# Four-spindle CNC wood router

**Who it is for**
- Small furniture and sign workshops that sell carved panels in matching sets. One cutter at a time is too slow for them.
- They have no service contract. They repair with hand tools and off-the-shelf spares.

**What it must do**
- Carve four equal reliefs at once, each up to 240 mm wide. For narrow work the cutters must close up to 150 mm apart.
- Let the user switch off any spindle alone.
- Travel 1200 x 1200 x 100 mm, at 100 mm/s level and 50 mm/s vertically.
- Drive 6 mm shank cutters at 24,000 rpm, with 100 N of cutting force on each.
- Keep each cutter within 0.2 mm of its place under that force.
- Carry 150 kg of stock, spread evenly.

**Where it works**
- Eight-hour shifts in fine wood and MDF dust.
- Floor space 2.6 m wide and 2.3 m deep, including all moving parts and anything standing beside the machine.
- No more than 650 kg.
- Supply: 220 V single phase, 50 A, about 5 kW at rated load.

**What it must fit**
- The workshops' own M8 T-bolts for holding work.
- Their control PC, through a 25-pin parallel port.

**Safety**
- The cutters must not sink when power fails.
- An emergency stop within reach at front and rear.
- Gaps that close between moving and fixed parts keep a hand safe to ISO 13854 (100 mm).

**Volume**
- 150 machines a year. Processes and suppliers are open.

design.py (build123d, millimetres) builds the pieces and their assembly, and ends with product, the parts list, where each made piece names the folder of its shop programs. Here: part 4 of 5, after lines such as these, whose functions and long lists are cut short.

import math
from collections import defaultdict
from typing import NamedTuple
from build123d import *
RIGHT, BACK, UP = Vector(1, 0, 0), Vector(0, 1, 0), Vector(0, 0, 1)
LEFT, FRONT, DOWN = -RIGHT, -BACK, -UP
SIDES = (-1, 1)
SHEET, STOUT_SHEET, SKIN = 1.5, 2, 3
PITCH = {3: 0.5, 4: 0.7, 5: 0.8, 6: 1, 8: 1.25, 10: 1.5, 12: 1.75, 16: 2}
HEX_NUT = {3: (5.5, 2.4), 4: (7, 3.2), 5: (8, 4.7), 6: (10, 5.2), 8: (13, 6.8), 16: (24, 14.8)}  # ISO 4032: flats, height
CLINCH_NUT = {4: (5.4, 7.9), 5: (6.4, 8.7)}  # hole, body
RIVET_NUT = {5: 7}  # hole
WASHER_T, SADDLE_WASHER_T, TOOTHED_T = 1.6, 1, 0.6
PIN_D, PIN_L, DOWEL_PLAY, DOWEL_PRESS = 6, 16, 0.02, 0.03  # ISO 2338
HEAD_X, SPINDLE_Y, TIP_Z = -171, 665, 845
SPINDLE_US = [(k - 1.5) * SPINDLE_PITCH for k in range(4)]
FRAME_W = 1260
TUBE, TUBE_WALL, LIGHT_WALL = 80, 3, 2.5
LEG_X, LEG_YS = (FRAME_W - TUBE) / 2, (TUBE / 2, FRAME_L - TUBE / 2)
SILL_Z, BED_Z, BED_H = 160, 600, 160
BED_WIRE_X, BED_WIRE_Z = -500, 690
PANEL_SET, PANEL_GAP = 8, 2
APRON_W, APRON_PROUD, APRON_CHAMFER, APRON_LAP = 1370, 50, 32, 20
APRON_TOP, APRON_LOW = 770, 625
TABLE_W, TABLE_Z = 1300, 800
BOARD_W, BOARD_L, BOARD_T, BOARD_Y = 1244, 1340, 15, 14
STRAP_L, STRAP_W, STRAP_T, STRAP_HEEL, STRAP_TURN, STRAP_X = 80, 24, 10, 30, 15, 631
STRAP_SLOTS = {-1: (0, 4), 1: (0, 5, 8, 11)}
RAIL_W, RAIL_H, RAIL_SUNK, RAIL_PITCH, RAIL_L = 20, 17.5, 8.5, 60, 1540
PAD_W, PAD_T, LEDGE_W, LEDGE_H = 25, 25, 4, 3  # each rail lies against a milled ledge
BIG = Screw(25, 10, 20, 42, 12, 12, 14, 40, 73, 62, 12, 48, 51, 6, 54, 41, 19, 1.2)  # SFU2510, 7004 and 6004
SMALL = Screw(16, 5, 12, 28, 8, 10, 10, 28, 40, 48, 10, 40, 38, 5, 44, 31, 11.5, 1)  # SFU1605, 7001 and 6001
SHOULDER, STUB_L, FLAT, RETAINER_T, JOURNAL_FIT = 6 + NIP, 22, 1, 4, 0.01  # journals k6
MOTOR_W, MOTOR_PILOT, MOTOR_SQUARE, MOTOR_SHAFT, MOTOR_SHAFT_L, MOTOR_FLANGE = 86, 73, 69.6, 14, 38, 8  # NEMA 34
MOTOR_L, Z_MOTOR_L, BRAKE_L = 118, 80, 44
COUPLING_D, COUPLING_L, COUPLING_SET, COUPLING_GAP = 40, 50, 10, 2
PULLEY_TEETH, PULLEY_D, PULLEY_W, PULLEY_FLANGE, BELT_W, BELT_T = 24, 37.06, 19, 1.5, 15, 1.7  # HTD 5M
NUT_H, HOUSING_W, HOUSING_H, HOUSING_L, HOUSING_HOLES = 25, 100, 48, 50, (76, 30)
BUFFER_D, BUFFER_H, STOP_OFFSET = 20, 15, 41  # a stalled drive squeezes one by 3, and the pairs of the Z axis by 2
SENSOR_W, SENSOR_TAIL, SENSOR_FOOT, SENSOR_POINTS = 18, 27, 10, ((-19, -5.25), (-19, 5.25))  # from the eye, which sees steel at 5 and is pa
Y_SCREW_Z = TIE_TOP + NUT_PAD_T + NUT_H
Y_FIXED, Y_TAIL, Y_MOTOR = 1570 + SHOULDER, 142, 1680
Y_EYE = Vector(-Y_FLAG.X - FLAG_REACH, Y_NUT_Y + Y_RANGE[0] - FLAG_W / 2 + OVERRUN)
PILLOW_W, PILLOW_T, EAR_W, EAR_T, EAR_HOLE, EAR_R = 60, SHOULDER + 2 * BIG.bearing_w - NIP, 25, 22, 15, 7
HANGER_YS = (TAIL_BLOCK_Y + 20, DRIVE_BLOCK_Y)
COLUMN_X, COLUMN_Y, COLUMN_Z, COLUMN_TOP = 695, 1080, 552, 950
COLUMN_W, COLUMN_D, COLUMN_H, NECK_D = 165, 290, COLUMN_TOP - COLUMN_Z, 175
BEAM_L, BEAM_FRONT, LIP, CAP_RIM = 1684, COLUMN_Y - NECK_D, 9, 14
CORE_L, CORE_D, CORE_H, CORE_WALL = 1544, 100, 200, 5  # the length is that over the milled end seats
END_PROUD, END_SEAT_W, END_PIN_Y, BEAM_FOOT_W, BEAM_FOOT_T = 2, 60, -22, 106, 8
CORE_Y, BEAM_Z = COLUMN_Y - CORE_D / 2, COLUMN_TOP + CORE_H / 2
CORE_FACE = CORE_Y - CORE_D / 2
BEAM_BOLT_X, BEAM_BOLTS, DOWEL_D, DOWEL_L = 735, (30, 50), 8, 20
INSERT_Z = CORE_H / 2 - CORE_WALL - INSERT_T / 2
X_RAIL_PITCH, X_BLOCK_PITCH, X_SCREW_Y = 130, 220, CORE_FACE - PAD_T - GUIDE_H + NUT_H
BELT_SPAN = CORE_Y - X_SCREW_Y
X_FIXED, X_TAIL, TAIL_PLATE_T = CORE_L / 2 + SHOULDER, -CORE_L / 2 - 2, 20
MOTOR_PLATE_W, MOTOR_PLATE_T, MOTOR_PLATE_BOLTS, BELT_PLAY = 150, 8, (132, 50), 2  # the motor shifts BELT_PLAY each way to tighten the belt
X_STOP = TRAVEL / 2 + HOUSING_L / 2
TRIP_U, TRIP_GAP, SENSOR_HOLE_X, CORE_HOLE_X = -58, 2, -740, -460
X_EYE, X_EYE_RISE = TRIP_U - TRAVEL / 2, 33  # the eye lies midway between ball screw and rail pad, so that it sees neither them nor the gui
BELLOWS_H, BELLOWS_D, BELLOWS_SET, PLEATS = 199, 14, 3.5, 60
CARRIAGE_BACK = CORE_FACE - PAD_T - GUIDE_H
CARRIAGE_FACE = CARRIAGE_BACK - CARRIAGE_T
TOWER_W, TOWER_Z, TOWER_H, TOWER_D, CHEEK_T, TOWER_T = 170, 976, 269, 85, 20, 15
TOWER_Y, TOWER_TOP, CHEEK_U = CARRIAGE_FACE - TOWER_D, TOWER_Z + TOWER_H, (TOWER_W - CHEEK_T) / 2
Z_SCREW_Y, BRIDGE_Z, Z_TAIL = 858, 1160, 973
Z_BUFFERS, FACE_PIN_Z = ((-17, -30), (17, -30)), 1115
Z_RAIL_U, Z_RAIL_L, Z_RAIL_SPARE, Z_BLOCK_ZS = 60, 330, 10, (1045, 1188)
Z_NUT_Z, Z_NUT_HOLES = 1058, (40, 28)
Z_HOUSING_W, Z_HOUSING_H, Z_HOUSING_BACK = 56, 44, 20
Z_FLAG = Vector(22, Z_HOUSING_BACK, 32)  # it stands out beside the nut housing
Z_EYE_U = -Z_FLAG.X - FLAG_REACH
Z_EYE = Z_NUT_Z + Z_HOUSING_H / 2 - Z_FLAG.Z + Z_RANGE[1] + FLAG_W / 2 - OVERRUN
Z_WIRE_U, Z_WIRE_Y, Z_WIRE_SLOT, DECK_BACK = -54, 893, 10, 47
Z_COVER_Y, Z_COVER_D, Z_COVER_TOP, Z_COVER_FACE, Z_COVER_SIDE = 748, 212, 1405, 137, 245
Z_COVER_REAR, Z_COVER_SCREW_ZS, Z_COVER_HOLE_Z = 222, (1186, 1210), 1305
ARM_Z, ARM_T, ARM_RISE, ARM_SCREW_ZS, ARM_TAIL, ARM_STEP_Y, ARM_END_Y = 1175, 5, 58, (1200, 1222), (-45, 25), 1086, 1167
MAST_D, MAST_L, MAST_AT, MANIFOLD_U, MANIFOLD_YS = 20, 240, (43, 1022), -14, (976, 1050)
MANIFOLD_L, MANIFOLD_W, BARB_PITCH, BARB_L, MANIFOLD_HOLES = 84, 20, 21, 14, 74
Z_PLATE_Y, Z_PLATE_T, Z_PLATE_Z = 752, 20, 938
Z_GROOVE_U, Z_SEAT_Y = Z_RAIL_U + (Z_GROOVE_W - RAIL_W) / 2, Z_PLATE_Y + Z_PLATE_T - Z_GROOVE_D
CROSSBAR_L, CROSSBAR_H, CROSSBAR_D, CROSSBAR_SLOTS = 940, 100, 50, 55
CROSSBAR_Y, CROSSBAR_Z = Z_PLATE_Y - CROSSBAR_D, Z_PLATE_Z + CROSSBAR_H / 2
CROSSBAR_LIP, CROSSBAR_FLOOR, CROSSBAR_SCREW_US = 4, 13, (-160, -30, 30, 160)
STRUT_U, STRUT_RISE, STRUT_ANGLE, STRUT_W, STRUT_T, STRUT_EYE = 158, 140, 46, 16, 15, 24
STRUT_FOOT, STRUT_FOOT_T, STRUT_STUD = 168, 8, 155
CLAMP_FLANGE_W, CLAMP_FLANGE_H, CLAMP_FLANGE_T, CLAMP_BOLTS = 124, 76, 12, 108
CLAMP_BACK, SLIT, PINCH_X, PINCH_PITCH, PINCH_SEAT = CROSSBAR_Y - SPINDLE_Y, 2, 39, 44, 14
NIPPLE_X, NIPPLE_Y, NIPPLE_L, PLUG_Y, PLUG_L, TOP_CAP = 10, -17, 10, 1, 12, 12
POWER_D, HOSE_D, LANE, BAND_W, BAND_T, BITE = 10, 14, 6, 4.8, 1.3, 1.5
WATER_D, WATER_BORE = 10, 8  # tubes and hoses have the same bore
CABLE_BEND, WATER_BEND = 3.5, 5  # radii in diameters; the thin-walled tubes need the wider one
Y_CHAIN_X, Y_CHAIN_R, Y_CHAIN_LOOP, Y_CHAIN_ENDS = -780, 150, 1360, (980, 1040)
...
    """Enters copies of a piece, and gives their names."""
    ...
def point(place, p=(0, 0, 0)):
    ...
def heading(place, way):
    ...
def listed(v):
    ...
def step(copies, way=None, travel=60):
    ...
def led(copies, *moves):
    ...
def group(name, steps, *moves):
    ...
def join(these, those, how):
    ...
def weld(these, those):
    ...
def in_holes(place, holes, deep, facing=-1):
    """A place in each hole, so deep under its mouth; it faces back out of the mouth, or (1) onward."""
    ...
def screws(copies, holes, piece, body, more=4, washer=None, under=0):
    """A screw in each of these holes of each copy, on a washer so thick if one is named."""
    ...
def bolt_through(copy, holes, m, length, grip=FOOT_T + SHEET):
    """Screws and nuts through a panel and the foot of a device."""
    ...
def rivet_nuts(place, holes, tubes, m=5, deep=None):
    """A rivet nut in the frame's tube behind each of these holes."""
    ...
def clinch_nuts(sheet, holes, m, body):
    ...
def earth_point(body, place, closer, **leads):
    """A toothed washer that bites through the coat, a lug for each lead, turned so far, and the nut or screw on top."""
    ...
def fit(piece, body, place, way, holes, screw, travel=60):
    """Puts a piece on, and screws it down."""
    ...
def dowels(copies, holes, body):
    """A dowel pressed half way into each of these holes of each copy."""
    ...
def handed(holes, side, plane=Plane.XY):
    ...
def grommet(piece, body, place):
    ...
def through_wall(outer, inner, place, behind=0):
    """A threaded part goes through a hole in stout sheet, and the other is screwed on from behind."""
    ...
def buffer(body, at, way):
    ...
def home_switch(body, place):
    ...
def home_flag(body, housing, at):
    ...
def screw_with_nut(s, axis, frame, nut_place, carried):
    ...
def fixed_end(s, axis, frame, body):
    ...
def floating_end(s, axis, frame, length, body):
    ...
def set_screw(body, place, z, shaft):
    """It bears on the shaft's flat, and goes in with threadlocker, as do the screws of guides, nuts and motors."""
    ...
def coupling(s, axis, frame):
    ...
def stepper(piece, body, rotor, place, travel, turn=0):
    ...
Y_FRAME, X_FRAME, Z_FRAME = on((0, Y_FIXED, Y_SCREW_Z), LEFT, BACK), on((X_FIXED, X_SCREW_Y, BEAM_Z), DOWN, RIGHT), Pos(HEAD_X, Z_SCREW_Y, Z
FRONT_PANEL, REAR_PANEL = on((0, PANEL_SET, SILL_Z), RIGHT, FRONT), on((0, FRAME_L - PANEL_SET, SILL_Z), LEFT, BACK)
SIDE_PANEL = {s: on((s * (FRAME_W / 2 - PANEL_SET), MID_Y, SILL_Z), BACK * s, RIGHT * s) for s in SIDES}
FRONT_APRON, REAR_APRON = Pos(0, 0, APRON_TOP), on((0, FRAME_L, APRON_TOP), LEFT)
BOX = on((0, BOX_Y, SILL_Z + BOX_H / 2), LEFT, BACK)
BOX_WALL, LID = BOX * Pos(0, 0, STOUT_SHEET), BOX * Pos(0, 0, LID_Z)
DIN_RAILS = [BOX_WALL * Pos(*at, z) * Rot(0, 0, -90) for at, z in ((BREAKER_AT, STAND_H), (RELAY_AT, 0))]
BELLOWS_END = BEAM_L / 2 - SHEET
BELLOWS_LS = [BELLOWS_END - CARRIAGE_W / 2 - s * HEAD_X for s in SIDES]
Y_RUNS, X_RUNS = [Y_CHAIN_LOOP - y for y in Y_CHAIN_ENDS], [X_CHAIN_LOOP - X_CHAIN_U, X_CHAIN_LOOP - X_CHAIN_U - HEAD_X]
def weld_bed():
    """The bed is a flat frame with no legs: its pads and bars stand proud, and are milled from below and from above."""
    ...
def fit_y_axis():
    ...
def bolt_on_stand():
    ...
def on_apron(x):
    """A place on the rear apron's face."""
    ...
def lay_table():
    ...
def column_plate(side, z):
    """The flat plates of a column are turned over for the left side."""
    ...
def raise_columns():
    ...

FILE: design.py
def fit_x_axis():
    tube = put("Beam tube", "gantry", Pos(0, CORE_Y, BEAM_Z))
    parts = step(tube)
    for s in SIDES:
        end = lambda z: on((s * CORE_L / 2, CORE_Y, BEAM_Z + z), RIGHT * s, UP * s)
        parts += step(weld(put("Beam insert", "gantry", end(-INSERT_Z)) + put("Beam cleat", "gantry", end(INSERT_Z)), tube), RIGHT * s, 100)
    lugs = weld(put("Stop lug", "gantry", *[on((s * (X_STOP + BUFFER_H), CORE_FACE, BEAM_Z - STOP_OFFSET), DOWN * s, LEFT * s) for s in SIDES]), tube)
    pads = weld(put("Rail pad", "gantry", *[on((0, CORE_FACE, BEAM_Z + s * X_RAIL_PITCH / 2), LEFT * s, FRONT) for s in SIDES]), tube)
    parts += step(lugs, FRONT) + step(pads, FRONT)
    for s in SIDES:
        foot = weld(put("Beam foot", "gantry", column_plate(s, COLUMN_TOP - BEAM_FOOT_T / 2) * Pos(0, 0, -BEAM_FOOT_T / 2)), tube)
        parts += step(foot, DOWN) + step(join(put("Dowel", "gantry", Pos(s * BEAM_BOLT_X, CORE_Y, COLUMN_Z + WALL_TOP)), foot, "press"), DOWN)
    steps = group("beam", parts + dowels([f"Beam {plug}-{k}" for plug in ("insert", "cleat") for k in (1, 2)], PLUG_PIN, "gantry"), UP * 100)
    bolts = put("Cap screw M12x40", "gantry", *[on((s * (COLUMN_X + x), COLUMN_Y + y, COLUMN_Z + WALL_TOP), RIGHT, DOWN) for s in SIDES for x, y in BEAM_BOLT_POINTS])
    steps += step(bolts, DOWN, COLUMN_H + 80)
    rails = [on((0, CORE_FACE - PAD_T, BEAM_Z + z), RIGHT, FRONT) for z in row(2, X_RAIL_PITCH)]
    for rail in rails:
        steps += fit("Guide rail", "gantry", rail, FRONT, rail_holes(RAIL_L), "Cap screw M5x16")
    run_on = lambda s: step(put("Guide block", "carriage", *[rail * Pos(HEAD_X + s * X_BLOCK_PITCH / 2, 0, 0) for rail in rails]), LEFT, 900)
    steps += run_on(1)
    for lug in lugs:
        steps += buffer("gantry", point(PLACE[lug], LUG_TAP.at[0]), heading(PLACE[lug], UP))
    steps += home_switch("gantry", on((X_EYE, CORE_FACE, BEAM_Z + X_EYE_RISE), RIGHT, FRONT))
    steps += earth_point("gantry", on((BEAM_EARTH[0], COLUMN_Y, BEAM_EARTH[1]), RIGHT, BACK), "Button screw M5x8", beam=180, to_arm=0)
    steps += grommet("Beam grommet", "gantry", on((CORE_HOLE_X, COLUMN_Y - CORE_WALL, BEAM_Z), RIGHT, BACK))
    steps += grommet("Lead grommet", "gantry", on((SENSOR_HOLE_X, CORE_FACE + CORE_WALL, BEAM_Z + STOP_OFFSET), RIGHT, FRONT))
    steps += fit("X drive plate", "gantry", X_FRAME * Pos(0, 0, -SHOULDER), RIGHT, END_PLATE_HOLES[PILLOW_T], "Cap screw M8x35", 100)
    steps += group("X screw", screw_with_nut(BIG, "X", X_FRAME, X_FRAME * Pos(0, 0, HEAD_X - HOUSING_L / 2 - X_FIXED), "carriage"), LEFT * 70, FRONT * 150)
    steps += fixed_end(BIG, "X", X_FRAME, "gantry") + run_on(-1)
    steps += fit("X tail plate", "gantry", on((-CORE_L / 2, X_SCREW_Y, BEAM_Z), UP, LEFT), LEFT, END_PLATE_HOLES[TAIL_PLATE_T], "Cap screw M8x25", 100)
    steps += floating_end(BIG, "X", X_FRAME, X_FIXED - X_TAIL, "gantry")
    bed = PLACE["X drive plate-1"] * Pos(0, BELT_SPAN, PILLOW_T - MOTOR_PLATE_T)
    plate = put("X motor plate", "gantry", bed)
    steps += group("X motor", step(plate) + stepper("Stepper", "gantry", "X motor", bed * Rot(0, 0, 90), 70, -90), RIGHT * 200)
    steps += screws(plate, clear(6, four(*MOTOR_PLATE_BOLTS, MOTOR_PLATE_T), DOWN, MOTOR_PLATE_T), "Cap screw M6x20", "gantry", washer="Small washer", under=WASHER_T)
    for piece, body, y in (("Plain pulley", "X screw", 0), ("Pulley", "X motor", BELT_SPAN)):  # the slackened belt slides off the plain one
        place = X_FRAME * Pos(0, y, stub_start(BIG) + 1)
        steps += step(put(piece, body, place), RIGHT) + set_screw(body, place, PULLEY_W / 2, MOTOR_SHAFT)
    return steps + step(put("Timing belt", "gantry", X_FRAME * Pos(0, 0, stub_start(BIG) + 1 + PULLEY_W / 2)), RIGHT)


def build_carriage():
    plate = put("Carriage plate", "carriage", on((HEAD_X, CARRIAGE_BACK, BEAM_Z), RIGHT, FRONT))
    left, right = (put(f"{hand} cheek", "carriage", on((HEAD_X + s * BRIDGE_W / 2, TOWER_Y, TOWER_Z), BACK, RIGHT)) for s, hand in zip(SIDES, ("Left", "Right")))
    parts = step(plate) + home_switch("carriage", on((HEAD_X + Z_EYE_U, CARRIAGE_FACE, Z_EYE), DOWN, FRONT))
    trip = lambda y: on((HEAD_X + TRIP_U, y, BEAM_Z + X_EYE_RISE), RIGHT, BACK)  # the X home switch sees this bolt's head
    bolt = put("Trip bolt", "carriage", trip(CORE_FACE - SENSOR_W - TRIP_GAP - BOLT_HEAD))
    parts += group("trip bolt", step(bolt) + step(put("Nut M8", "carriage", trip(CARRIAGE_BACK)), FRONT, 30), BACK * 30)
    parts += step(left + right, FRONT) + screws(plate, CARRIAGE_CHEEK_HOLES, "Cap screw M8x30", "carriage")
    for holes in CHEEK_EDGE_PINS:
        parts += dowels(left, handed(holes, -1), "carriage") + dowels(right, holes, "carriage")
    buffers = lambda z, way: [move for u, y in Z_BUFFERS for move in buffer("carriage", (HEAD_X + u, Z_SCREW_Y + y, z), way)]
    parts += fit("Tower foot", "carriage", on((HEAD_X, Z_SCREW_Y, TOWER_Z), LEFT, DOWN), DOWN, TOWER_END_HOLES, "Cap screw M6x20")
    steps = group("carriage", parts + buffers(TOWER_Z, UP), FRONT * 100)
    steps += screws(plate, CARRIAGE_BLOCK_HOLES, "Cap screw M5x20", "carriage") + screws(plate, CARRIAGE_NUT_HOLES, "Cap screw M8x30", "carriage")
    steps += fit("Lower cover", "gantry", on((0, BEAM_FRONT, BEAM_Z - CORE_H / 2), LEFT, DOWN), DOWN, LOWER_COVER_HOLES, "Button screw M4x8", 40)
    for s, hand, length in zip(SIDES, ("Left", "Right"), BELLOWS_LS):
        bellows = put(f"{hand} bellows", "gantry", on((s * BELLOWS_END, BEAM_FRONT + BELLOWS_SET, BEAM_Z), LEFT * s, DOWN * s))
        steps += step(bellows, UP, 250) + screws(bellows, bellows_holes(length), "Button screw M3x8", "carriage")
    flats_back = Z_FRAME * Rot(0, 0, -90)
    unit = screw_with_nut(SMALL, "Z", flats_back, on((HEAD_X, Z_SCREW_Y, Z_NUT_Z + Z_HOUSING_H / 2), LEFT, DOWN), "slide")
    unit += home_flag("slide", "Z nut housing-1", Z_FLAG)
    unit += step(put("Tower bridge", "carriage", Z_FRAME * Pos(0, 0, -SHOULDER)), UP, 70) + buffers(BRIDGE_Z, DOWN)
    steps += group("Z screw", unit + fixed_end(SMALL, "Z", Z_FRAME, "carriage") + coupling(SMALL, "Z", flats_back), UP * 40, FRONT * 150)
    for s, cheek, holes in zip(SIDES, (left, right), BRIDGE_PINS):
        pins = put("Pull dowel", "carriage", *in_holes(PLACE["Tower bridge-1"], holes, PIN_L / 2))
        steps += step(join(pins, ["Tower bridge-1"], "press"), RIGHT * s, 40) + screws(cheek, handed(CHEEK_BRIDGE_HOLES, s), "Cap screw M6x25", "carriage")
    steps += floating_end(SMALL, "Z", Z_FRAME, Z_FIXED - Z_TAIL, "carriage")
    steps += fit("Z motor plate", "carriage", Pos(HEAD_X, Z_SCREW_Y, TOWER_TOP), UP, TOWER_END_HOLES, "Cap screw M6x20")
    steps += stepper("Brake stepper", "carriage", "Z screw", on((HEAD_X, Z_SCREW_Y, TOWER_TOP + TOWER_T), LEFT, DOWN), 60, -90)
    steps += set_screw("Z screw", PLACE["Z coupling-1"], COUPLING_L - COUPLING_SET, MOTOR_SHAFT)
    face = put("Tower face", "carriage", on((HEAD_X, TOWER_Y, TOWER_Z), RIGHT, FRONT))
    blocks = put("Guide block", "carriage", *[on((HEAD_X + s * Z_RAIL_U, Z_SEAT_Y, z), UP, BACK) for s in SIDES for z in Z_BLOCK_ZS])
    steps += group("tower face", step(face) + step(blocks, FRONT) + screws(face, FACE_BLOCK_HOLES, "Cap screw M5x12", "carriage"), FRONT * 100)
    steps += screws(face, FACE_CHEEK_HOLES, "Cap screw M6x20", "carriage")
    arm = put("Chain arm", "carriage", Pos(HEAD_X, CARRIAGE_FACE, ARM_Z))
    parts = step(arm) + earth_point("carriage", Pos(HEAD_X + ARM_EARTH[0], ARM_EARTH[1], ARM_Z + ARM_T), "Button screw M5x8", arm=145, to_slide=215)
    for y in MANIFOLD_YS:
        parts += fit("Manifold", "carriage", Pos(HEAD_X + MANIFOLD_U, y, ARM_Z + ARM_T), UP, MANIFOLD_SCREWS, "Cap screw M3x25")
    parts += step(put("Hose mast", "carriage", Pos(HEAD_X + MAST_AT[0], MAST_AT[1], ARM_Z + ARM_T)), UP) + screws(arm, ARM_MAST_HOLE, "Cap screw M8x20", "carriage")
    return steps + group("chain arm", parts, BACK * 20, UP * 250) + screws(arm, ARM_HOLES, "Cap screw M6x16", "carriage")

def hang_spindles():
    plate = put("Z plate", "slide", on((HEAD_X, Z_PLATE_Y + Z_PLATE_T, Z_PLATE_Z), RIGHT, FRONT))
    parts = step(plate) + earth_point("slide", on((HEAD_X + SLIDE_EARTH[0], Z_SEAT_Y, SLIDE_EARTH[1]), UP, BACK), "Button screw M5x12", slide=0)
    for s in SIDES:
        parts += fit("Z guide rail", "slide", on((HEAD_X + s * Z_RAIL_U, Z_SEAT_Y, Z_PLATE_Z + Z_RAIL_L / 2), UP, BACK), BACK, rail_holes(Z_RAIL_L), "Cap screw M5x20")
    steps = group("Z plate", parts, UP * 480) + screws(plate, Z_PLATE_NUT_HOLES, "Cap screw M6x25", "slide")
    wrap = put("Z cover", "carriage", Pos(HEAD_X, Z_COVER_Y, Z_COVER_TOP))
    left, right = (weld(put("Z cover side", "carriage", on((HEAD_X + s * (TOWER_W + SHEET) / 2, Z_COVER_Y, Z_COVER_TOP), BACK, RIGHT)), wrap) for s in SIDES)
    steps += group("Z cover", step(wrap) + step(left, LEFT) + step(right, RIGHT), UP * 330)
    steps += screws(left, handed(Z_COVER_HOLES, -1), "Button screw M4x8", "carriage") + screws(right, Z_COVER_HOLES, "Button screw M4x8", "carriage")
    steps += grommet("Small grommet", "carriage", on((HEAD_X + Z_WIRE_U, Z_COVER_Y + Z_COVER_D - SHEET, Z_COVER_HOLE_Z), RIGHT, BACK))
    steps += fit("Crossbar", "slide", Pos(HEAD_X, CROSSBAR_Y, CROSSBAR_Z), FRONT, CROSSBAR_HOLES, "Cap screw M5x25")
    for s, hand in zip(SIDES, ("Left", "Right")):
        steps += fit(f"{hand} wing hood", "slide", Pos(HEAD_X, Z_PLATE_Y, Z_PLATE_Z), RIGHT * s, HOOD_HOLES if s > 0 else HOOD_HOLES.mirrored(Plane.YZ), "Button screw M4x8", 100)
        strut = on((HEAD_X + s * STRUT_U, Z_PLATE_Y - STRUT_T / 2, Z_PLATE_Z + CROSSBAR_H), RIGHT * s, FRONT * s)
        foot = Pos(point(strut, STRUT_FOOT_HOLE.at[0]))
        steps += fit("Strut", "slide", strut, FRONT, STRUT_EYE_HOLE if s > 0 else STRUT_EYE_HOLE.mirrored(Plane.XY), "Button screw M8x30")
        steps += step(put("Strut stud", "slide", foot * Pos(0, 0, 23)), UP, 30) + step(put("Nut M6", "slide", foot * Pos(0, 0, STRUT_FOOT_T)), UP, 30)
    for k, u in enumerate(SPINDLE_US, 1):
        clamp, tip, body = Pos(HEAD_X + u, SPINDLE_Y, CROSSBAR_Z), Pos(HEAD_X + u, SPINDLE_Y, TIP_Z), f"spindle {k}"
        for x in row(2, CLAMP_BOLTS):
            steps += step(put("Slot nut", "slide", *[clamp * on((x, CLAMP_BACK + CROSSBAR_LIP, z), RIGHT, FRONT) for z in row(2, CROSSBAR_SLOTS)]), RIGHT, CROSSBAR_L / 2 - u + 80)
        steps += fit("Spindle clamp", "slide", clamp * Rot(0, 180 * (u > 0), 0), FRONT, CLAMP_HOLES, "Cap screw M6x20")
        case = join(put("Spindle", "slide", tip), [f"Spindle clamp-{k}"], "clamp")
        steps += step(case + put("Spindle shaft", body, tip), UP, 220) + screws([f"Spindle clamp-{k}"], PINCH_HOLES, "Cap screw M5x25", "slide")
        collet = put("Collet", body, tip)  # its nut draws it into the taper, which closes its slits on the shank
        steps += group(f"collet {k}", step(put("Collet nut", body, tip)) + step(collet, UP, 20), DOWN * 25) + step(join(put("Cutter", body, tip), collet, "clamp"), DOWN, 30)
    return steps


def stick_clips():
    steps = []
    for host, along, out, spots in (("Side rail-2", BACK, UP, [(HOSE_X, y, SILL_Z) for y in (900, 1120, 1500)]),
                                    ("Side rail-1", BACK, UP, [(-LEG_X, y, SILL_Z) for y in (250, 600, 1000, 1400)]),
                                    ("Leg-1", UP, BACK, [(-LEG_X, TUBE, z) for z in (270, 420)]),
                                    ("Cross bearer-7", RIGHT, UP, [(x, HOSE_Y, SILL_Z) for x in (-270, 100, 470)]),
                                    ("Cross bearer-5", RIGHT, DOWN, [(x, HANGER_YS[0], BED_Z) for x in (-380, -160)]),
                                    ("Control box-1", UP, FRONT, [(x, BOX_Y, z) for x in CLIMB_XS for z in (300, 450)])):
        clips = put("Cable clip", "base", *[on(spot, along, out) for spot in spots])
        steps += step(join(clips, [host], "glue"), out, 20)  # self-adhesive
    return steps


def fill_box():
    box = put("Control box", "base", BOX)
    posts = put("Standoff", "base", *[BOX * Pos(*PCB_AT) * Pos(*p) for p in PCB_POINTS]) + put("Earth stud", "base", *[BOX * Pos(*p) for p in BOX_EARTHS])
    parts = step(box) + step(join(posts, box, "press"), FRONT, 25) + clinch_nuts(box, BOX_NUTS, 4, "base") + clinch_nuts(box, LID_NUTS, 5, "base")
    for s, hand in zip(SIDES, ("Left", "Right")):
        parts += step(weld(put(f"{hand} box end", "base", BOX * on((-s * BOX_W / 2, 0, 0), RIGHT * s)), box), RIGHT * s)
    for m, place in ((25, on((FEED_X, BOX_H / 2, FEED_Z), RIGHT, BACK)), (16, on((-BOX_W / 2, PUMP_GLAND_Y, FEED_Z), BACK, LEFT))):
        parts += through_wall(f"Gland M{m}", f"Gland nut M{m}", BOX * place, GLAND_NUT_T)
    socket = BOX * on((BOX_W / 2 + SOCKET_SEAL, SOCKET_Y, FEED_Z), BACK, RIGHT)
    parts += step(put("Flange gasket", "base", socket), LEFT)
    parts += step(put("PC socket", "base", socket), LEFT) + step(put("Jack post", "base", *in_holes(socket, SOCKET_SCREWS, 0)), LEFT, 20)
    parts += step(put("Nut M3", "base", *[socket * on((x, 0, -SOCKET_SEAL - STOUT_SHEET), BACK, DOWN) for x in row(2, SOCKET_HOLES)]), RIGHT, 20)
    entry = put("Cable entry", "base", BOX * on(ENTRY_AT, LEFT, DOWN))
    parts += step(entry, FRONT) + bolt_through(entry, ENTRY_SCREWS, 4, 25, ENTRY_T + STOUT_SHEET)
    parts += earth_point("base", BOX_WALL * Pos(*BOX_EARTHS[0]), "Nut M5", mains=90)
    parts += earth_point("base", BOX_WALL * Pos(*BOX_EARTHS[1]), "Nut M5", to_panel=-50, to_frame=0, to_beam=50, to_lid=180)
    parts += fit("Breakout board", "base", BOX * Pos(*PCB_AT, STANDOFF_L), BACK, PCB_HOLES, "Button screw M3x6", BOX_D)
    stand = put("Breaker stand", "base", BOX_WALL * Pos(*BREAKER_AT))
    parts += group("breaker stand", step(stand) + clinch_nuts(stand, STAND_NUTS, 4, "base"), BACK * BOX_D) + screws(stand, STAND_SCREWS, "Button screw M4x8", "base")
    for rail in DIN_RAILS:
        parts += fit("DIN rail", "base", rail, BACK, DIN_SCREWS, "Button screw M4x8", BOX_D)
    for name, ((_, wide, _), k, ys) in MODULES.items():
        for y in ys:
            parts += led(join(put(name, "base", DIN_RAILS[k] * Pos(0, y)), [f"DIN rail-{k + 1}"], "clamp"), LEFT * ((DIN_L + wide) / 2 + 2 - y), BACK * BOX_D)
    for name, (size, turn, places) in UNITS.items():
        for at in places:
            parts += fit(name, "base", BOX_WALL * Pos(*at) * Rot(0, 0, turn), BACK, unit_screws(size), "Button screw M4x8", BOX_D)
    steps = rivet_nuts(BOX, BOX_HOLES, ["Box bearer-1", "End rail-3"]) + group("control box", parts, UP, BACK * 300)
    return steps + screws(box, BOX_HOLES, "Button screw M5x12", "base")


def shut_box():
    lid = put("Box lid", "base", LID)
    outside, inside = (lambda at: LID * Pos(*at, SHEET)), (lambda at, z=0: LID * on((*at, z), LEFT, DOWN))
    parts = step(lid) + step(join(put("Earth stud", "base", inside(LID_EARTH, SHEET)), lid, "press"), BACK, 25) + earth_point("base", inside(LID_EARTH), "Nut M5", lid=0)
    parts += step(join(put("Lid gasket", "base", LID), lid, "glue"), FRONT) + step(put("Fan", "base", inside(VENTS[0])), FRONT)  # the gasket is self-adhesive
    for at, behind, length in zip(VENTS, (FAN_FLANGE, 0), (30, 25)):
        grille = put("Filter grille", "base", outside(at))
        parts += step(put("Filter mat", "base", outside(at)), BACK) + step(grille, BACK) + bolt_through(grille, GRILLE_SCREWS, 4, length, GRILLE_T + SHEET + behind)
    flap = put("Breaker flap", "base", outside(BREAKER_AT))
    parts += step(flap, BACK) + bolt_through(flap, FLAP_SCREWS, 4, 10)
    return group("lid", parts, BACK * 100) + screws(lid, LID_HOLES, "Button screw M5x10", "base")


def wire_up():
    steps = fit("Rear panel", "base", REAR_PANEL, BACK, REAR_PANEL_HOLES, "Button screw M6x10", 80) + fill_box() + stick_clips()
    face = lambda s, at, z=SHEET: SIDE_PANEL[s] * Pos(on_panel(s, at) + UP * z)
    left, right = put("Left panel", "base", SIDE_PANEL[-1]), put("Right panel", "base", SIDE_PANEL[1])
    parts = step(left) + grommet("Panel grommet", "base", face(-1, (LOOM_Y, LOOM_Z), 0))
    parts += step(join(put("Earth stud", "base", face(-1, PANEL_EARTH) * Rot(180, 0, 0)), left, "press"), LEFT, 25)
    steps += group("left panel", parts + earth_point("base", face(-1, PANEL_EARTH, 0) * Rot(180, 0, 0), "Nut M5", panel=180), LEFT * 300)
    parts = step(right) + grommet("Small grommet", "base", face(1, HOSE_AT, 0))
    parts += step(put("Flow switch", "base", face(1, FLOW_AT, 0) * Rot(180, 0, 0)), LEFT) + bolt_through(right, RIGHT_PANEL_HOLES, 3, 8)
    steps += group("right panel", parts, RIGHT * 300) + screws(left + right, SIDE_PANEL_HOLES, "Button screw M6x10", "base")

    shelf = Pos(-FRAME_W / 2, Y_CHAIN_ENDS[0], Y_TRAY_Z)
    steps += rivet_nuts(shelf, Y_TRAY_HOLES, ["Side rail-1"])
    for axis, body, place, way, holes, seats, screw in (("Y", "base", shelf, LEFT, Y_TRAY_HOLES, Y_TRAY_NUTS, "Button screw M5x12"),
                                                        ("X", "gantry", Pos(0, COLUMN_Y, X_TRAY_Z), BACK, X_TRAY_HOLES, X_TRAY_NUTS, "Button screw M5x10")):
        tray = put(f"{axis} chain tray", body, place)
        steps += group(f"{axis} tray", step(tray) + clinch_nuts(tray, seats, 5, body), way * 60) + screws(tray, holes, screw, body)
    for axis, bodies, loop, r, runs, way in (("Y", ("base", "gantry"), on((Y_CHAIN_X, Y_CHAIN_LOOP, LOOM_Z + Y_CHAIN_R), BACK), Y_CHAIN_R, Y_RUNS, LEFT),
                                             ("X", ("gantry", "carriage"), Pos(X_CHAIN_LOOP, X_CHAIN_Y, X_CHAIN_Z + X_CHAIN_R), X_CHAIN_R, X_RUNS, BACK)):
        halves = [put(f"{axis} chain {part} run", body, loop) for part, body in zip(("fixed", "moving"), bodies)]
        steps += step(sum(halves, []), heading(loop, RIGHT), 1000)
        for s, half, run, body in zip(SIDES, halves, runs, bodies):
            steps += screws(half, chain_holes(r, run, s), "Button screw M5x10", body)
    return steps


def close_up():
    steps = shut_box() + led(put("Top cover", "gantry", Pos(0, BEAM_FRONT, BEAM_Z + CORE_H / 2)), RIGHT * 1750)
    tray = put("Top tray", "gantry", Pos(0, CORE_Y, BEAM_Z + CORE_H / 2 + SHEET))
    steps += led(tray, RIGHT * 800, UP * 40) + screws(tray, TOP_TRAY_HOLES, "Button screw M4x8", "gantry")
    for s, hand in zip(SIDES, ("Left", "Right")):
        steps += fit(f"{hand} end cap", "gantry", Pos(s * BEAM_L / 2, COLUMN_Y, BEAM_Z), RIGHT * s, handed(CAP_HOLES, s, Plane.YZ), "Button screw M4x8", 100)
        steps += screws([f"{hand} end cap-1"], handed(CAP_BELLOWS_HOLES, s, Plane.YZ), "Button screw M3x5", "gantry")
        steps += fit(f"{hand} column cover", "gantry", Pos(s * COLUMN_X, COLUMN_Y, COLUMN_Z), RIGHT * s, handed(COLUMN_COVER_HOLES, s, Plane.YZ), "Button screw M6x10")
    steps += fit("Front panel", "base", FRONT_PANEL, FRONT, FRONT_PANEL_HOLES, "Button screw M6x10", 80)
    tank = put("Coolant tank", "base", Pos(*TANK_AT))
    pump, lid = put("Coolant pump", "base", Pos(*TANK_AT) * Pos(*PUMP_AT, TANK_WALL)), put("Tank lid", "base", Pos(*TANK_AT, TANK_H))
    return steps + step(tank, RIGHT) + step(join(pump, tank, "rests"), UP, 300) + step(join(lid, tank, "rests"), UP)


def clamp_board():
    steps = step(put("Sample board", "base", Pos(0, BOARD_Y, TABLE_Z)), FRONT, 1450)
    for s, slots in STRAP_SLOTS.items():
        for k in slots:
            table = Pos(s * STRAP_X, SLOT_YS[k], TABLE_Z)
            turned_in = table * Rot(0, 0, s * STRAP_TURN)
            strap = step(put("Work strap", "base", turned_in * Pos(0, 0, BOARD_T))) + step(put("Heel screw", "base", turned_in * on((0, -STRAP_HEEL, BOLT_HEAD), RIGHT, DOWN)), DOWN, 20)
            steps += group(f"strap {len(AT['Work strap'])}", strap, UP * 70)
            steps += step(put("Washer", "base", table * Pos(0, 0, BOARD_T + STRAP_T)), UP, 50)
            steps += step(put("Wing nut" if s > 0 else "Nut M8", "base", table * Pos(0, 0, BOARD_T + STRAP_T + WASHER_T) * Rot(0, 0, 60)), UP, 50)
    return steps


ORDER = weld_bed() + fit_y_axis() + bolt_on_stand() + lay_table() + raise_columns() + fit_x_axis() + build_carriage() + hang_spindles() + wire_up() + close_up() + clamp_board()


# ---------------------------------------------------------------- cables and hoses

BLACK, GREY, BLUE, RED, CLEAR, EARTH = "black rubber", "grey plastic", "blue plastic", "red plastic", "#b8c4bc plastic", "green plastic"


def bent(corners, d, bend=CABLE_BEND):
    """Points along straight runs that meet in arcs. A corner is (body, point), or (body, point, radius)."""
    spots = [Vector(c[1]) for c in corners]
    runs = [b - a for a, b in zip(spots, spots[1:])]
    ways = [run.normalized() for run in runs]
    through = [(corners[0][0], spots[0], ways[0])]
    for k, (body, _, *radius) in enumerate(corners[1:-1], 1):
        room = min(runs[k - 1].length / (1 if k == 1 else 2), runs[k].length / (1 if k == len(runs) - 1 else 2))
        back = min((radius or [bend * d])[0] * math.tan(math.radians(ways[k - 1].get_angle(ways[k])) / 2), room)
        through += [(body, spots[k] - ways[k - 1] * back, ways[k - 1]), (body, spots[k] + ways[k] * back, ways[k])]
    return through + [(corners[-1][0], spots[-1], ways[-1])]


def draped(spots, first, last):
    """Points along a free curve through (body, point), which starts and ends in these directions."""
    line = [Vector(p) for _, p in spots]
    ways = [first, *(((b - a).normalized() + (c - b).normalized()).normalized() for a, b, c in zip(line, line[1:], line[2:])), last]
    return [(body, p, way) for (body, _), p, way in zip(spots, line, ways)]


def beside(corners, lane):
    """The same way, for a line that lies so far off the middle of its bundle."""
    spots, lane, out = [Vector(c[1]) for c in corners], Vector(lane), []
    ways = [(b - a).normalized() for a, b in zip(spots, spots[1:])]
    for corner, p, before, after in zip(corners, spots, ways[:1] + ways, ways + ways[-1:]):
        mitre = lane - before * (lane.dot(before + after) / (1 + before.dot(after)))
        out.append((corner[0], p + mitre, *corner[2:]))
        lane = mitre - after * mitre.dot(after)
    return out


def cable(d, finish, through):
    kept = [c for c, before in zip(through, [None, *through]) if not before or (c[1] - before[1]).length > 1]
    return {"d": d, "finish": finish, "through": [[body, listed(p), listed(way)] for body, p, way in kept]}


def at_head(body, *spots):
    return [(body, Vector(HEAD_X + u, y, z)) for u, y, z in spots]


def fixed(*spots):
    return [("base", Vector(p)) for p in spots]


def level(p, z):
    return Vector(p.X, p.Y, z)


def in_box(*spots):
    return fixed(*[point(BOX, p) for p in spots])


def terminal(unit, end, x=0, k=0):
    (_, l, h), turn, places = UNITS[unit]
    return Vector(x, end * (l / 2 - STRIP_IN), STOUT_SHEET + h + STRIP_H).rotate(Axis.Z, turn) + places[k]


def pole(module, side, x=0, k=0):
    """A breaker is wired at its upper or lower end, the other devices on their shoulders."""
    (w, _, h), rail, xs = MODULES[module]
    return Vector(xs[k] + x, side * (w / 2 - 9), STOUT_SHEET + h) + RELAY_AT if rail else Vector(xs[k] + x, side * w / 2, FEED_Z) + BREAKER_AT


def plug(name):
    return UP * (STANDOFF_L + PCB_T) + PCB_AT + PCB_PLUGS[name]


def over(a, b, z, *by):
    """From one terminal to another, so far off the control box's back wall, and by these corners."""
    return [a, *[level(Vector(p), z) for p in (a, *by, b)], b]


def leaving(name, start, z, *by, out=60):
    """From a terminal, through the line's own hole in the cable entry, to a corner so far outside the control box."""
    return in_box(*over(start, ENTRY_POINTS[name] + ENTRY_AT + DOWN * out, z, *by))


def climbing(way, x, y, z):
    """On from there, and up the clips on the box's back."""
    return way + fixed((x, BOX_Y - CLIP_Z + y, way[-1][1].Z), (x, BOX_Y - CLIP_Z + y, z))


def to_front(way, dx):
    """On from there, along the clips on the left rail, and up the front leg."""
    _, y, z = way[-1][1]
    return way + fixed((dx - LEG_X, y, z), (dx - LEG_X, 1480, LAID_Z), (dx - LEG_X, TUBE + CLIP_Z, LAID_Z), (dx - LEG_X, TUBE + CLIP_Z, 470 - dx))


LAID_Z = SILL_Z + CLIP_Z
Y_TURN, X_TURN, RISE_U = Y_CHAIN_LOOP + Y_CHAIN_R, X_CHAIN_LOOP + X_CHAIN_R, -90
LOOM = [*fixed((LOOM_X, LOOM_REST_Y + 70, LAID_Z - 2), (LOOM_X, LOOM_REST_Y - 70, LAID_Z - 2), (LOOM_X, LOOM_Y + 140, LOOM_Z), (LOOM_X, LOOM_Y, LOOM_Z), (Y_CHAIN_X, LOOM_Y, LOOM_Z)),
        ("base", (Y_CHAIN_X, Y_TURN, LOOM_Z), Y_CHAIN_R + 5), ("gantry", (Y_CHAIN_X, Y_TURN, LOOM_Z + 2 * Y_CHAIN_R), Y_CHAIN_R + 5),
        *[("gantry", (Y_CHAIN_X, RISER_Y - RISER_AHEAD, z)) for z in (LOOM_Z + 2 * Y_CHAIN_R, RISER_Z)], ("gantry", (Y_CHAIN_X, X_CHAIN_Y, RISER_Z)),
        *[("gantry", (x, X_CHAIN_Y, z)) for x, z in zip(RAMP_XS, (RISER_Z, X_CHAIN_Z))],
        ("gantry", (X_TURN, X_CHAIN_Y, X_CHAIN_Z), X_CHAIN_R + 5), ("carriage", (X_TURN, X_CHAIN_Y, X_CHAIN_Z + 2 * X_CHAIN_R), X_CHAIN_R + 5),
        *at_head("carriage", (RISE_U, X_CHAIN_Y, X_CHAIN_Z + 2 * X_CHAIN_R), (RISE_U, X_CHAIN_Y, 1190))]
WATER_SWING, WATER_TOPS = 35, ((-20, 1300), (-40, 1285))  # the tubes swing out past the loom, and arch over to their manifolds

# The bundles over the head, from the middle of the carriage
TRUNK = at_head("carriage", (4, 1024, 1400), (14, 1020, 1480), (34, 955, 1535))
MAST_TIE_W = HEAD_X + MAST_AT[0] + MAST_D / 2 - TRUNK[0][1].X + 1.5 * HOSE_D + LANE
BUNDLES = {-1: at_head("carriage", (18, 875, 1518)) + at_head("slide", (-18, 735, 1475), (-129, 675, 1405)),
           1: at_head("carriage", (52, 875, 1525)) + at_head("slide", (92, 735, 1493), (135, 670, 1373))}
BRANCHES = [at_head("slide", *spots) for spots in (((-235, 660, 1335), (-331, 660, 1271), (-402, 660, 1185)), ((-180, 660, 1350), (-190, 660, 1293), (-158, 662, 1206)),
                                                  ((166, 660, 1307), (165, 660, 1242), (142, 660, 1175)), ((224, 660, 1304), (322, 660, 1262), (401, 660, 1178)))]
TIES = {"Bundle tie": (((0, 1), (2, 3)), (4, 5)), "Cable tie": (((0,), (1,), (2,), (3,)), (7, 8))}  # the spindles whose lines it binds, and at which of their points
ARCHES = [at_head("slide", *spots) for spots in (((-390, 638, 1186), (-326, 640, 1260), (-268, 640, 1279), (-200, 640, 1252), (-163, 638, 1192)),
                                                ((153, 638, 1175), (204, 640, 1240), (279, 640, 1270), (326, 640, 1255), (390, 638, 1175)))]


def loom(name, lane, *start):
    """From a terminal in the control box, through both drag chains, to the carriage."""
    return leaving(name, *start, out=130 - ENTRY_POINTS[name].X / 2) + beside(LOOM, (lane[0], 0, lane[1]))


def to_spindle(k, lane, end):
    side = SIDES[k // 2]
    trunk = [(body, p + RIGHT * side * HOSE_D) for body, p in TRUNK]
    return beside(trunk + BUNDLES[side], (SIDES[k % 2] * LANE, lane, 0)) + [(body, p + FRONT * lane) for body, p in BRANCHES[k]] + [("slide", end)]


def tied(start, line):
    """A draped line that runs straight through each of its ties."""
    stations = sum((places for _, places in TIES.values()), ())
    return [(body, p + way * along, way) for n, (body, p, way) in enumerate(draped([start] + line, UP, DOWN), -1) for along in row(3 if n in stations else 1, BAND_W)]


def union(k, side):
    return Vector(HEAD_X + SPINDLE_US[k] + side * NIPPLE_X, SPINDLE_Y + NIPPLE_Y, TIP_Z + SPINDLE_TOP + NIPPLE_L)


def barb(manifold, k):
    return Vector(HEAD_X + MANIFOLD_U + k * BARB_PITCH, MANIFOLD_YS[manifold], ARM_Z + ARM_T + MANIFOLD_W + BARB_L)


def spindle_lines():
    lines = []
    for k, u in enumerate(SPINDLE_US):
        way = loom(f"spindle {k + 1}", (10 - 10 * (k // 2), -5 * SIDES[k % 2]), terminal("Inverter", -1, -20, k), (178, 190, 178, 202)[k])
        socket = Vector(HEAD_X + u, SPINDLE_Y + PLUG_Y, TIP_Z + SPINDLE_TOP + PLUG_L)
        lines.append(cable(POWER_D, BLACK, bent(way, POWER_D) + tied(way[-1], to_spindle(k, -LANE, socket))))
        lines.append(cable(HOSE_D, BLACK, tied(("carriage", barb(k in (1, 2), k // 2)), to_spindle(k, LANE, union(k, SIDES[k % 2])))))
    for k, arch in zip((0, 2), ARCHES):
        lines.append(cable(HOSE_D, BLACK, draped([("slide", union(k, 1)), *arch, ("slide", union(k + 1, -1))], UP, DOWN)))
    return lines


def coolant_lines():
    pump = Vector(TANK_AT) + (*PUMP_AT, TANK_WALL + PUMP_H)
    (hole_y, z), flow = HOSE_AT, Vector(FRAME_W / 2 - PANEL_SET - 18, *FLOW_AT)
    low, high = (z + dz for dz in row(2, WATER_D))
    feed = fixed(pump, level(pump, low), (HOSE_X, hole_y, low))
    drain = fixed(flow + FRONT * 40, flow + FRONT * 90)
    lines = []
    for k, (start, y, dz) in enumerate(zip((feed, drain), (hole_y, 1200), row(2, WATER_D))):
        way = beside(LOOM, (LOOM_Y - HOSE_Y, 0, dz))[3:]
        laid = fixed(*[(*p, LAID_Z + dz) for p in ((HOSE_X, y), (HOSE_X, HOSE_Y), (-290, HOSE_Y))])
        rise, (over_u, top) = way[-2][1] + LEFT * (WATER_SWING + dz), WATER_TOPS[k]
        end = [("carriage", p) for p in (rise, (HEAD_X + over_u, rise.Y + WATER_D, top), level(barb(k, -1), top), barb(k, -1))]
        lines.append(cable(WATER_D, CLEAR, bent(start + laid + way[:-2] + end, WATER_D, WATER_BEND)))
    outfall = pump + (14, 0, -15)
    return lines + [cable(WATER_D, CLEAR, bent(fixed(flow + BACK * 40, (flow.X, 1470, z), (HOSE_X, 1520, high), (HOSE_X, hole_y, high), level(outfall, high), outfall), WATER_D, WATER_BEND))]


def motor_lead(k):
    return terminal("Stepper driver", 1, -12, k), (177, 165, 189)[k], (220, 80)


def axis_lines():
    socket = Vector(-MOTOR_W / 2 - 12, Y_MOTOR + MOTOR_L - 23, Y_SCREW_Z)
    lines = [cable(MOTOR_D, GREY, bent(climbing(leaving("Y motor", *motor_lead(1)), CLIMB_XS[0] - 3, 0, socket.Z) + fixed((CLIMB_XS[0] - 3, socket.Y, socket.Z), socket), MOTOR_D))]
    switch, hanger = Y_EYE + (0, -SENSOR_TAIL, BED_Z - CLIP_Z), (HANGER_YS[0], BED_Z - CLIP_Z)
    lines.append(cable(SIGNAL_D, GREY, bent(to_front(leaving("Y home", plug("Y home"), 28, (340, -146), (66, -146), out=62), 3) + fixed((-500, 105, 560), (-440, *hanger), (switch.X, *hanger), switch), SIGNAL_D)))
    plug_z, hole_z, eye_z = BEAM_Z + MOTOR_W / 2 + 6, BEAM_Z + STOP_OFFSET, BEAM_Z + X_EYE_RISE
    slack = [(250, CORE_Y, BEAM_Z - 3), (340, CORE_Y, BEAM_Z + 80), (450, CORE_Y, BEAM_Z - 85), (560, CORE_Y, plug_z)]  # enough to draw the motor out
    for name, lane, start, dz, end in (("X motor", (-20, 5), motor_lead(0), -3, [*slack, (CORE_L / 2 + PILLOW_T - MOTOR_PLATE_T - MOTOR_L + 10, CORE_Y, plug_z)]),
                                       ("X home", (-10, 6), (plug("X home"), 70, (20, -84)), 5,
                                        [(SENSOR_HOLE_X, CORE_Y, hole_z), (SENSOR_HOLE_X, CORE_FACE - 24, hole_z), *[(X_EYE - SENSOR_TAIL - run, CORE_FACE - SENSOR_FOOT / 2, eye_z) for run in (10, 0)]])):
        way, d = loom(name, lane, *start)[:-5], ENTRIES[name]
        high = level(way[-1][1], BEAM_Z + dz)
        lines.append(cable(d, GREY, bent(way + [("gantry", p) for p in (high, (CORE_HOLE_X, X_CHAIN_Y, high.Z), (CORE_HOLE_X, CORE_Y, high.Z), *end)], d)))
    motor_y, tail = Z_SCREW_Y + MOTOR_W / 2 + 6, (Z_EYE_U, CARRIAGE_FACE - SENSOR_FOOT / 2)
    for name, lane, start, dz, end in (("Z motor", (-20, -5), motor_lead(2), 4, [(Z_WIRE_U, motor_y, Z_COVER_HOLE_Z + 4), (-10, motor_y, Z_COVER_HOLE_Z + 4)]),
                                       ("Z home", (-10, -6), (plug("Z home"), 46, (350, -146), (32, -146)), -4,
                                        [(Z_WIRE_U, Z_WIRE_Y, Z_COVER_HOLE_Z - 4), (Z_WIRE_U, Z_WIRE_Y, TOWER_TOP - 20), (*tail, BRIDGE_Z), (*tail, Z_EYE + SENSOR_TAIL)])):
        way, d = loom(name, lane, *start), ENTRIES[name]
        onward = at_head("carriage", (RISE_U, 1070, Z_COVER_HOLE_Z + dz), (Z_WIRE_U, 1000, Z_COVER_HOLE_Z + dz), *end)
        lines.append(cable(d, GREY, bent(way + onward, d)))
    return lines


def lug(name):
    """The mouth of an earth lug's barrel, and a corner straight ahead of it."""
    body, place = LUGS[name]
    return [(body, point(place, (EARTH_LUG_L + run, 0, (BARREL_D + EARTH_LUG_T) / 2))) for run in (0, 15)]

def earth_lines():
    ahead = lambda name: lug(name)[1][1]
    inside = lambda name: point(BOX.inverse(), ahead(name))
    panel, frame, (left, top) = ahead("panel"), ahead("frame"), (ahead("to_slide").X - HEAD_X, Z_COVER_HOLE_Z)
    cord, stud = pole("Breaker", 1, -CORD_D / 2) + BACK * 15, inside("mains")
    lines = [lug("mains")[:1] + in_box(stud, level(stud, FEED_Z), (stud.X, cord.Y, FEED_Z), cord)]
    for start, way, end in (("to_panel", leaving("to_panel", inside("to_panel"), 37, (-90, -156), (50, -156), out=36) + fixed((panel.X, BOX_Y - 36, panel.Z)), "panel"),
                            ("to_frame", climbing(leaving("to_frame", inside("to_frame"), 32, (-85, -92), (30, -92), out=38), CLIMB_XS[0] + 5, 0, frame.Z) + fixed((CLIMB_XS[0] + 5, frame.Y, frame.Z)), "frame"),
                            ("to_lid", in_box(inside("to_lid"), level(inside("to_lid"), 190), (-110, -150, 190), (-110, -150, 50), (70, -150, 50), level(inside("lid"), 120), inside("lid")), "lid"),  # with slack
                            ("to_beam", loom("to_beam", (-10, 0), inside("to_beam"), 40, (-85, -88), (-15, -88))[:-5] + [("gantry", level(Vector(LOOM[-6][1]), BEAM_EARTH[1])), lug("beam")[1]], "beam"),
                            ("to_arm", [lug("to_arm")[1], *beside([("gantry", (-450, X_CHAIN_Y, X_CHAIN_Z)), *LOOM[-4:]], FRONT * 10)[:-1],
                                        *[("carriage", level(p, 1240)) for p in (LOOM[-1][1] + FRONT * 10, ahead("arm"))], lug("arm")[1]], "arm"),
                            ("to_slide", [lug("to_slide")[1], ("carriage", level(ahead("to_slide"), top)), *at_head("carriage", (left, 925, top), (left, 850, top + 55)), lug("slide")[1]], "slide")):
        lines.append(lug(start)[:1] + way + lug(end)[:1])
    return [cable(EARTH_D, EARTH, bent(line, EARTH_D)) for line in lines]


def switch_lines():
    """24 V lines to the buttons, the spindle switches and the flow switch."""
    hole, lane = Vector(BED_WIRE_X, TUBE + 25, BED_WIRE_Z - APRON_TOP), -CONTACT_L / 2
    stop, start = (Vector(STOUT_SHEET + CONTACT_L - APRON_W / 2, y - 10, z - APRON_TOP) for y, z in BUTTONS.values())
    blocks = [Vector(x, lane, SWITCH_Z + CONTACT_W / 2 - APRON_TOP) for x in SELECTOR_XS]
    within = lambda place, *spots: fixed(*[point(place, p) for p in spots])
    to_stop = [hole + LEFT * 3, (hole.X - 3, lane, hole.Z), stop + (60, 0, 6), stop + UP * 6]
    flow, way = Vector(FRAME_W / 2 - PANEL_SET - 34, *FLOW_AT), leaving("flow", pole("Terminal row", -1, 12), 88, (-240, -140), out=80)
    lines = [to_front(leaving("front buttons", pole("Contactor", -1, 20), 118, (-240, -144), (20, -144), out=50), -3) + within(FRONT_APRON, hole + (-3, 0, -100), *to_stop),
             climbing(leaving("rear buttons", pole("Terminal row", -1, 24), 80, (-330, -60), (-240, -112)), CLIMB_XS[1] + 3, 0, BED_WIRE_Z) + within(REAR_APRON, *to_stop[1:]),
             climbing(leaving("selectors", pole("Run relay", -1, 6), 96, (-235, -128)), CLIMB_XS[1] - 3, -6, BED_WIRE_Z)
             + within(REAR_APRON, (hole.X + 3, lane, hole.Z), (hole.X + 100, lane, blocks[0].Z + 22), blocks[0] + (-8, 0, 22), blocks[0] + LEFT * 8),
             way + fixed((flow.X - 60, flow.Y, way[-1][1].Z), flow + LEFT * 60, flow)]
    lines += [within(place, stop + DOWN * 6, stop + (25, 0, -6), start + RIGHT * 25, start) for place in (FRONT_APRON, REAR_APRON)]
    lines += [within(REAR_APRON, *over(a + RIGHT * 8, b + LEFT * 8, a.Z + 22)) for a, b in zip(blocks, blocks[1:])]
    return [cable(SIGNAL_D, RED, bent(line, SIGNAL_D)) for line in lines]


def mains_cords():
    """Sheathed cords, each gripped by a gland where it leaves a closed case."""
    gland = lambda x, below=0: point(on_apron(x), (0, -CASE_H / 2 - below, CASE_GLAND_Z))
    inlet, line, load = INLET_X, ISOLATOR_X + CASE_GLAND_X, ISOLATOR_X - CASE_GLAND_X
    pump, start = Vector(TANK_AT) + (PUMP_AT[0], PUMP_AT[1] + 16, TANK_WALL + PUMP_H - 20), pole("Control breaker", -1, -9)
    lead = in_box(start, (start.X, PUMP_GLAND_Y, FEED_Z), (-BOX_W / 2 - 140, PUMP_GLAND_Y, FEED_Z))
    return [cable(CORD_D, BLACK, bent(fixed(gland(inlet), gland(inlet, 90), gland(line, 90), gland(line)), CORD_D)),
            cable(CORD_D, BLACK, bent(fixed(gland(load), gland(load, 48)) + in_box((FEED_X, BOX_H / 2 + 56, FEED_Z), pole("Breaker", 1)), CORD_D)),
            cable(PUMP_LEAD_D, BLACK, bent(lead + fixed(level(lead[-1][1], TANK_H + 75), level(pump, TANK_H + 75), pump), PUMP_LEAD_D))]


def box_wiring():
    from_end = lambda a, run, b: [a, a + BACK * run, level(b, a.Z), b]
    round_end = lambda a, run, z, *on_to: [a, a + BACK * run, level(a + BACK * run, z), *on_to]
    fan, filtered = Vector(*VENTS[0], LID_Z - 20) + FRONT * (VENT_D + 6) / 2, terminal("Mains filter", -1, 20)
    socket = Vector(BOX_W / 2 + SOCKET_SEAL - SOCKET_BACK, SOCKET_Y, FEED_Z)
    wires = [(from_end(pole("Breaker", -1), -50, terminal("Mains filter", 1)), MAINS_D, BLACK),
             (over(terminal("Mains filter", -1, -10), pole("Contactor", -1, -16), 128), MAINS_D, BLACK),
             (over(pole("Contactor", 1, -16), pole("Terminal row", -1, -22), 140), MAINS_D, BLACK),
             (round_end(pole("Control breaker", 1), 24, 110, (filtered.X + 18, 0, 110), level(filtered, 110), filtered), 7, BLACK),
             (from_end(pole("Control breaker", -1, 9), -70, terminal("Logic supply", 1)), 6, BLACK),
             (over(terminal("Logic supply", -1, -20), plug("supply"), 62, (-200, -154), (200, -154)), SIGNAL_D, RED),
             (over(terminal("Logic supply", -1, 30), pole("Terminal row", -1), 62), 4, RED),
             (over(terminal("Logic supply", -1, -35), Vector(fan.X, -138, fan.Z), 104, (-200, -154), (fan.X - 40, -154)) + [fan], 4, RED),  # it unplugs at the fan
             (over(plug("run"), pole("Run relay", -1, -6), 110, (230, -84), (-230, -84)), 4, BLUE),
             (over(plug("stop"), pole("Contactor", -1, 2), 134, (230, -84), (-230, -84)), 4, BLUE),
             (over(plug("brake"), pole("Contactor", -1, 11), 126, (230, -84), (-230, -84)), 4, BLUE),
             (over(pole("Contactor", 1, 17), terminal("Stepper driver", 1, 0, 2), 132, (-225, 56), (-225, 132), (380, 140)), 4, BLUE),
             (over(plug("drives"), terminal("Drive supply", -1, -18), 145), SIGNAL_D, BLUE),
             ([socket] + over(socket + LEFT * 60, plug("PC"), 85, (400, SOCKET_Y)), 8, GREY),  # rolled ribbon cable
             (over(plug("speed"), terminal("Inverter", -1, 30, 3), 140, (260, -50))[:-2] + over(Vector(240, -50), terminal("Inverter", -1, 30, 3), 158)[1:], 4, BLUE)]
    for k in range(5):
        source, feed, load = pole("Terminal row", 1, 12 * k - 24), pole("Branch breaker", -1, 0, k), terminal("Inverter", 1, 0, 4 - k) if k else terminal("Drive supply", 1)
        way = round_end(pole("Branch breaker", 1, 0, k), 26, 80 + 10 * k)
        wires += [([source, level(source, 80), feed + FRONT * 26, feed], 8, BLACK), (way + over(Vector(load.X, way[-1].Y, way[-1].Z), load, 176), 8, BLACK)]
    for k in range(4):
        wires += [(over(terminal("Inverter", -1, 30, k - 1) if k else pole("Run relay", 1), terminal("Inverter", -1, 18, k), 160, terminal("Inverter", -1, -25, k) + BACK * 25), 4, BLUE)]
    for k, axis in enumerate("XYZ"):
        feed = terminal("Stepper driver", -1, 14, k)
        wires += [(over(terminal("Drive supply", -1, 10 * k - 4), feed, 148), 6, RED), (over(plug(f"{axis} step"), terminal("Stepper driver", -1, -10, k), 130), SIGNAL_D, BLUE)]
    return [cable(d, finish, bent(in_box(*way), d)) for way, d, finish in wires]


def tie_bundles():
    ties = join(put("Mast tie", "carriage", Pos(HEAD_X + MAST_AT[0] + (MAST_D - MAST_TIE_W + BITE) / 2, TRUNK[0][1].Y, TRUNK[0][1].Z)), ["Hose mast-1"], "tie")
    for piece, (bundles, stations) in TIES.items():
        for ks in bundles:
            leads, hoses = ([draped(to_spindle(k, lane, union(k, 0)), UP, DOWN) for k in ks] for lane in (-LANE, LANE))
            for n in stations:
                middle, way = (sum((line[n][i] for line in leads + hoses), Vector()) / (2 * len(ks)) for i in (1, 2))
                ties += put(piece, "slide", on(middle, (leads[0][n][1] - hoses[0][n][1]).cross(way), way))
    return [{"put": ties, "in_place": "tied"}]


ORDER += tie_bundles()


# ---------------------------------------------------------------- list of pieces

STEEL, THIN_STEEL, ALLOY, PROFILE = "mild steel S235", "steel DC01", "aluminium 6061-T6", "aluminium 6063-T6"
FRAME_BLUE, OFF_WHITE = "#14558f paint", "#d9dcd8 paint"
MADE = [
    (STEEL, FRAME_BLUE, "Leg, Leg cap, Foot plate, Bed side, Bed end, Bed insert, End rail, Side rail, Cross bearer, Box bearer, Table bar, Shield bar, Drive pad, Tail pad, Tab"),
    (STEEL, OFF_WHITE, "Tie tube, Tie flange, Nut pad, Saddle, Column sole, Column wall, Column back, Column top, Left column skin, Right column skin, Left column liner, "
                       "Right column liner, Beam tube, Beam foot, Beam insert, Beam cleat, Stop lug, Chain arm, Strut"),
    (STEEL, "steel", "Rail pad"),
    (STEEL, "blackened steel", "Retainer, Z retainer, X motor plate, Home flag, Hose mast"),
    ("structural steel S355", "zinc steel", "Work strap"),
    (THIN_STEEL, OFF_WHITE, "Apron, Rear apron, Apron end, Button plate, Rail shield, Rear deck, Front panel, Rear panel, Left panel, Right panel, Left column cover, Right column cover, "
                            "Top cover, Lower cover, Left end cap, Right end cap, Z cover, Z cover side, Left wing hood, Right wing hood, X chain tray, Y chain tray, "
                            "Control box, Left box end, Right box end, Box lid"),
    ("galvanised steel DX51D", "zinc steel", "Breaker stand, Top tray, Coupling guard"),
    (ALLOY, "aluminium", "Bearing block, Motor mount, Nut housing, Z nut housing, X drive plate, X tail plate, Carriage plate, Left cheek, Right cheek, Tower face, Tower foot, "
                         "Tower bridge, Z motor plate, Stop block"),
    (ALLOY, OFF_WHITE, "Z plate, Spindle clamp"),
    (PROFILE, "aluminium", "Plank, Front plank"),
    (PROFILE, OFF_WHITE, "Crossbar"),
    ("FR4", "green plastic", "Breakout board"),
]


def thread(male, d, start, end, pitch=None):
    ends = [listed(p if isinstance(p, Vector) else UP * p) for p in (start, end)]
    return {"male": male, "d": d, "pitch": pitch or PITCH[d], "from": ends[0], "to": ends[1]}


def taps(holes):
    return [thread(False, holes.tap, Vector(p), Vector(p) + holes.way * holes.tap_depth) for p in holes.at]


def bought(name, material, finish, grams=None, threads=None, **more):
    given = {"bought": name, "material": material, "finish": finish, "grams": grams, "threads": threads, **more}
    return {word: value for word, value in given.items() if value is not None}


def steel(name, grams=None, threads=None):
    return bought(name, "steel", "steel", grams, threads)


def plastic(name, colour, grams=None, threads=None):
    return bought(name, "PA6", f"{colour} plastic", grams, threads)


def rubber(name, threads=None):
    return bought(name, "rubber NBR", BLACK, None, threads)


STEPPER, BRAKE_STEPPER = "stepper motor NEMA 34, 1.8 deg, 6 N m, 48 V 5 A", "stepper motor NEMA 34, 1.8 deg, 3.5 N m, 48 V 4 A, with 24 V power-off brake, 2 N m"
SPINDLE = "water-cooled spindle motor 65 x 198, 220 V 800 W, 24000 rpm, ER11"
PIECES = {
    **{name: {"folder": name.lower().replace(" ", "_"), "material": material, "finish": finish} for material, finish, names in MADE for name in names.split(", ")},
    "Column tab": {"folder": "tab", "material": STEEL, "finish": OFF_WHITE},
    **{name: {"bought": f"{standard} {name.split()[-1]}", "finish": "blackened steel"} for name in AT for kind, standard in (("Cap screw", "ISO4762"), ("Button screw", "ISO7380")) if name.startswith(kind)},
    "Button screw M8x30": {"bought": "ISO7380 M8x30", "finish": "zinc steel"},
    **{f"Nut M{m}": {"bought": f"ISO4032 M{m}"} for m in HEX_NUT},
    "Set screw": {"bought": "ISO4026 M5x10"},
    "Heel screw": {"bought": "ISO4017 M8x20", "finish": "blackened steel"},
    "Trip bolt": {"bought": "ISO4017 M8x45"},
    "Wing nut": {"bought": "DIN315 M8", "finish": "blackened steel"},
    "Washer": {"bought": "ISO7089 M8"},
    "Small washer": {"bought": "ISO7089 M6"},
    "Saddle washer": {"bought": "ISO7089 M5"},
    "Dowel": {"bought": f"ISO2338 {DOWEL_D}x{DOWEL_L}"},
    "Small dowel": {"bought": f"ISO2338 {PIN_D}x{PIN_L}"},
    "Pull dowel": steel(f"dowel pin ISO 8735 {PIN_D} x {PIN_L // 2 + CHEEK_T}, with a hole for the puller"),
    "Strut stud": {"bought": "ROD M6x35"},
    "Standoff": {"bought": "STANDOFF M3x10"},
    "Earth stud": {"bought": "STUD M5x16"},
    **{f"Clinch nut M{m}": {"bought": f"CLINCH M{m}"} for m in CLINCH_NUT},
    **{f"Rivet nut M{m}": steel(f"blind rivet nut M{m}, thin head", None, [thread(False, m, -4, -2 * m)]) for m in RIVET_NUT},
    "Spacer": bought("spacer sleeve 5.3 x 10 x 5", "aluminium", "aluminium"),
    "Earth lug": bought("ring cable lug 5.3, 4 to 10 mm2", "copper", "zinc steel"),
    "Cable clip": plastic("self-adhesive cable clip 22", "black"),
    "Toothed washer": steel("toothed lock washer DIN 6798 A5.3"),
    "T bolt": bought("T-head bolt M8 x 65", "steel", "blackened steel", None, [thread(True, 8, 10, 65)]),
    "Slot nut": steel("T-slot nut M6", None, [thread(False, 6, 3, -6)]),
    "Levelling foot": steel("levelling foot M16 x 80, 15 kN", 520, [thread(True, 16, 26, 100)]),
    "Buffer": bought(f"polyurethane buffer {BUFFER_D} x {BUFFER_H}, 90 Shore A, with steel stud M6", "TPU", BLACK, None, [thread(True, 6, 0, -15)]),
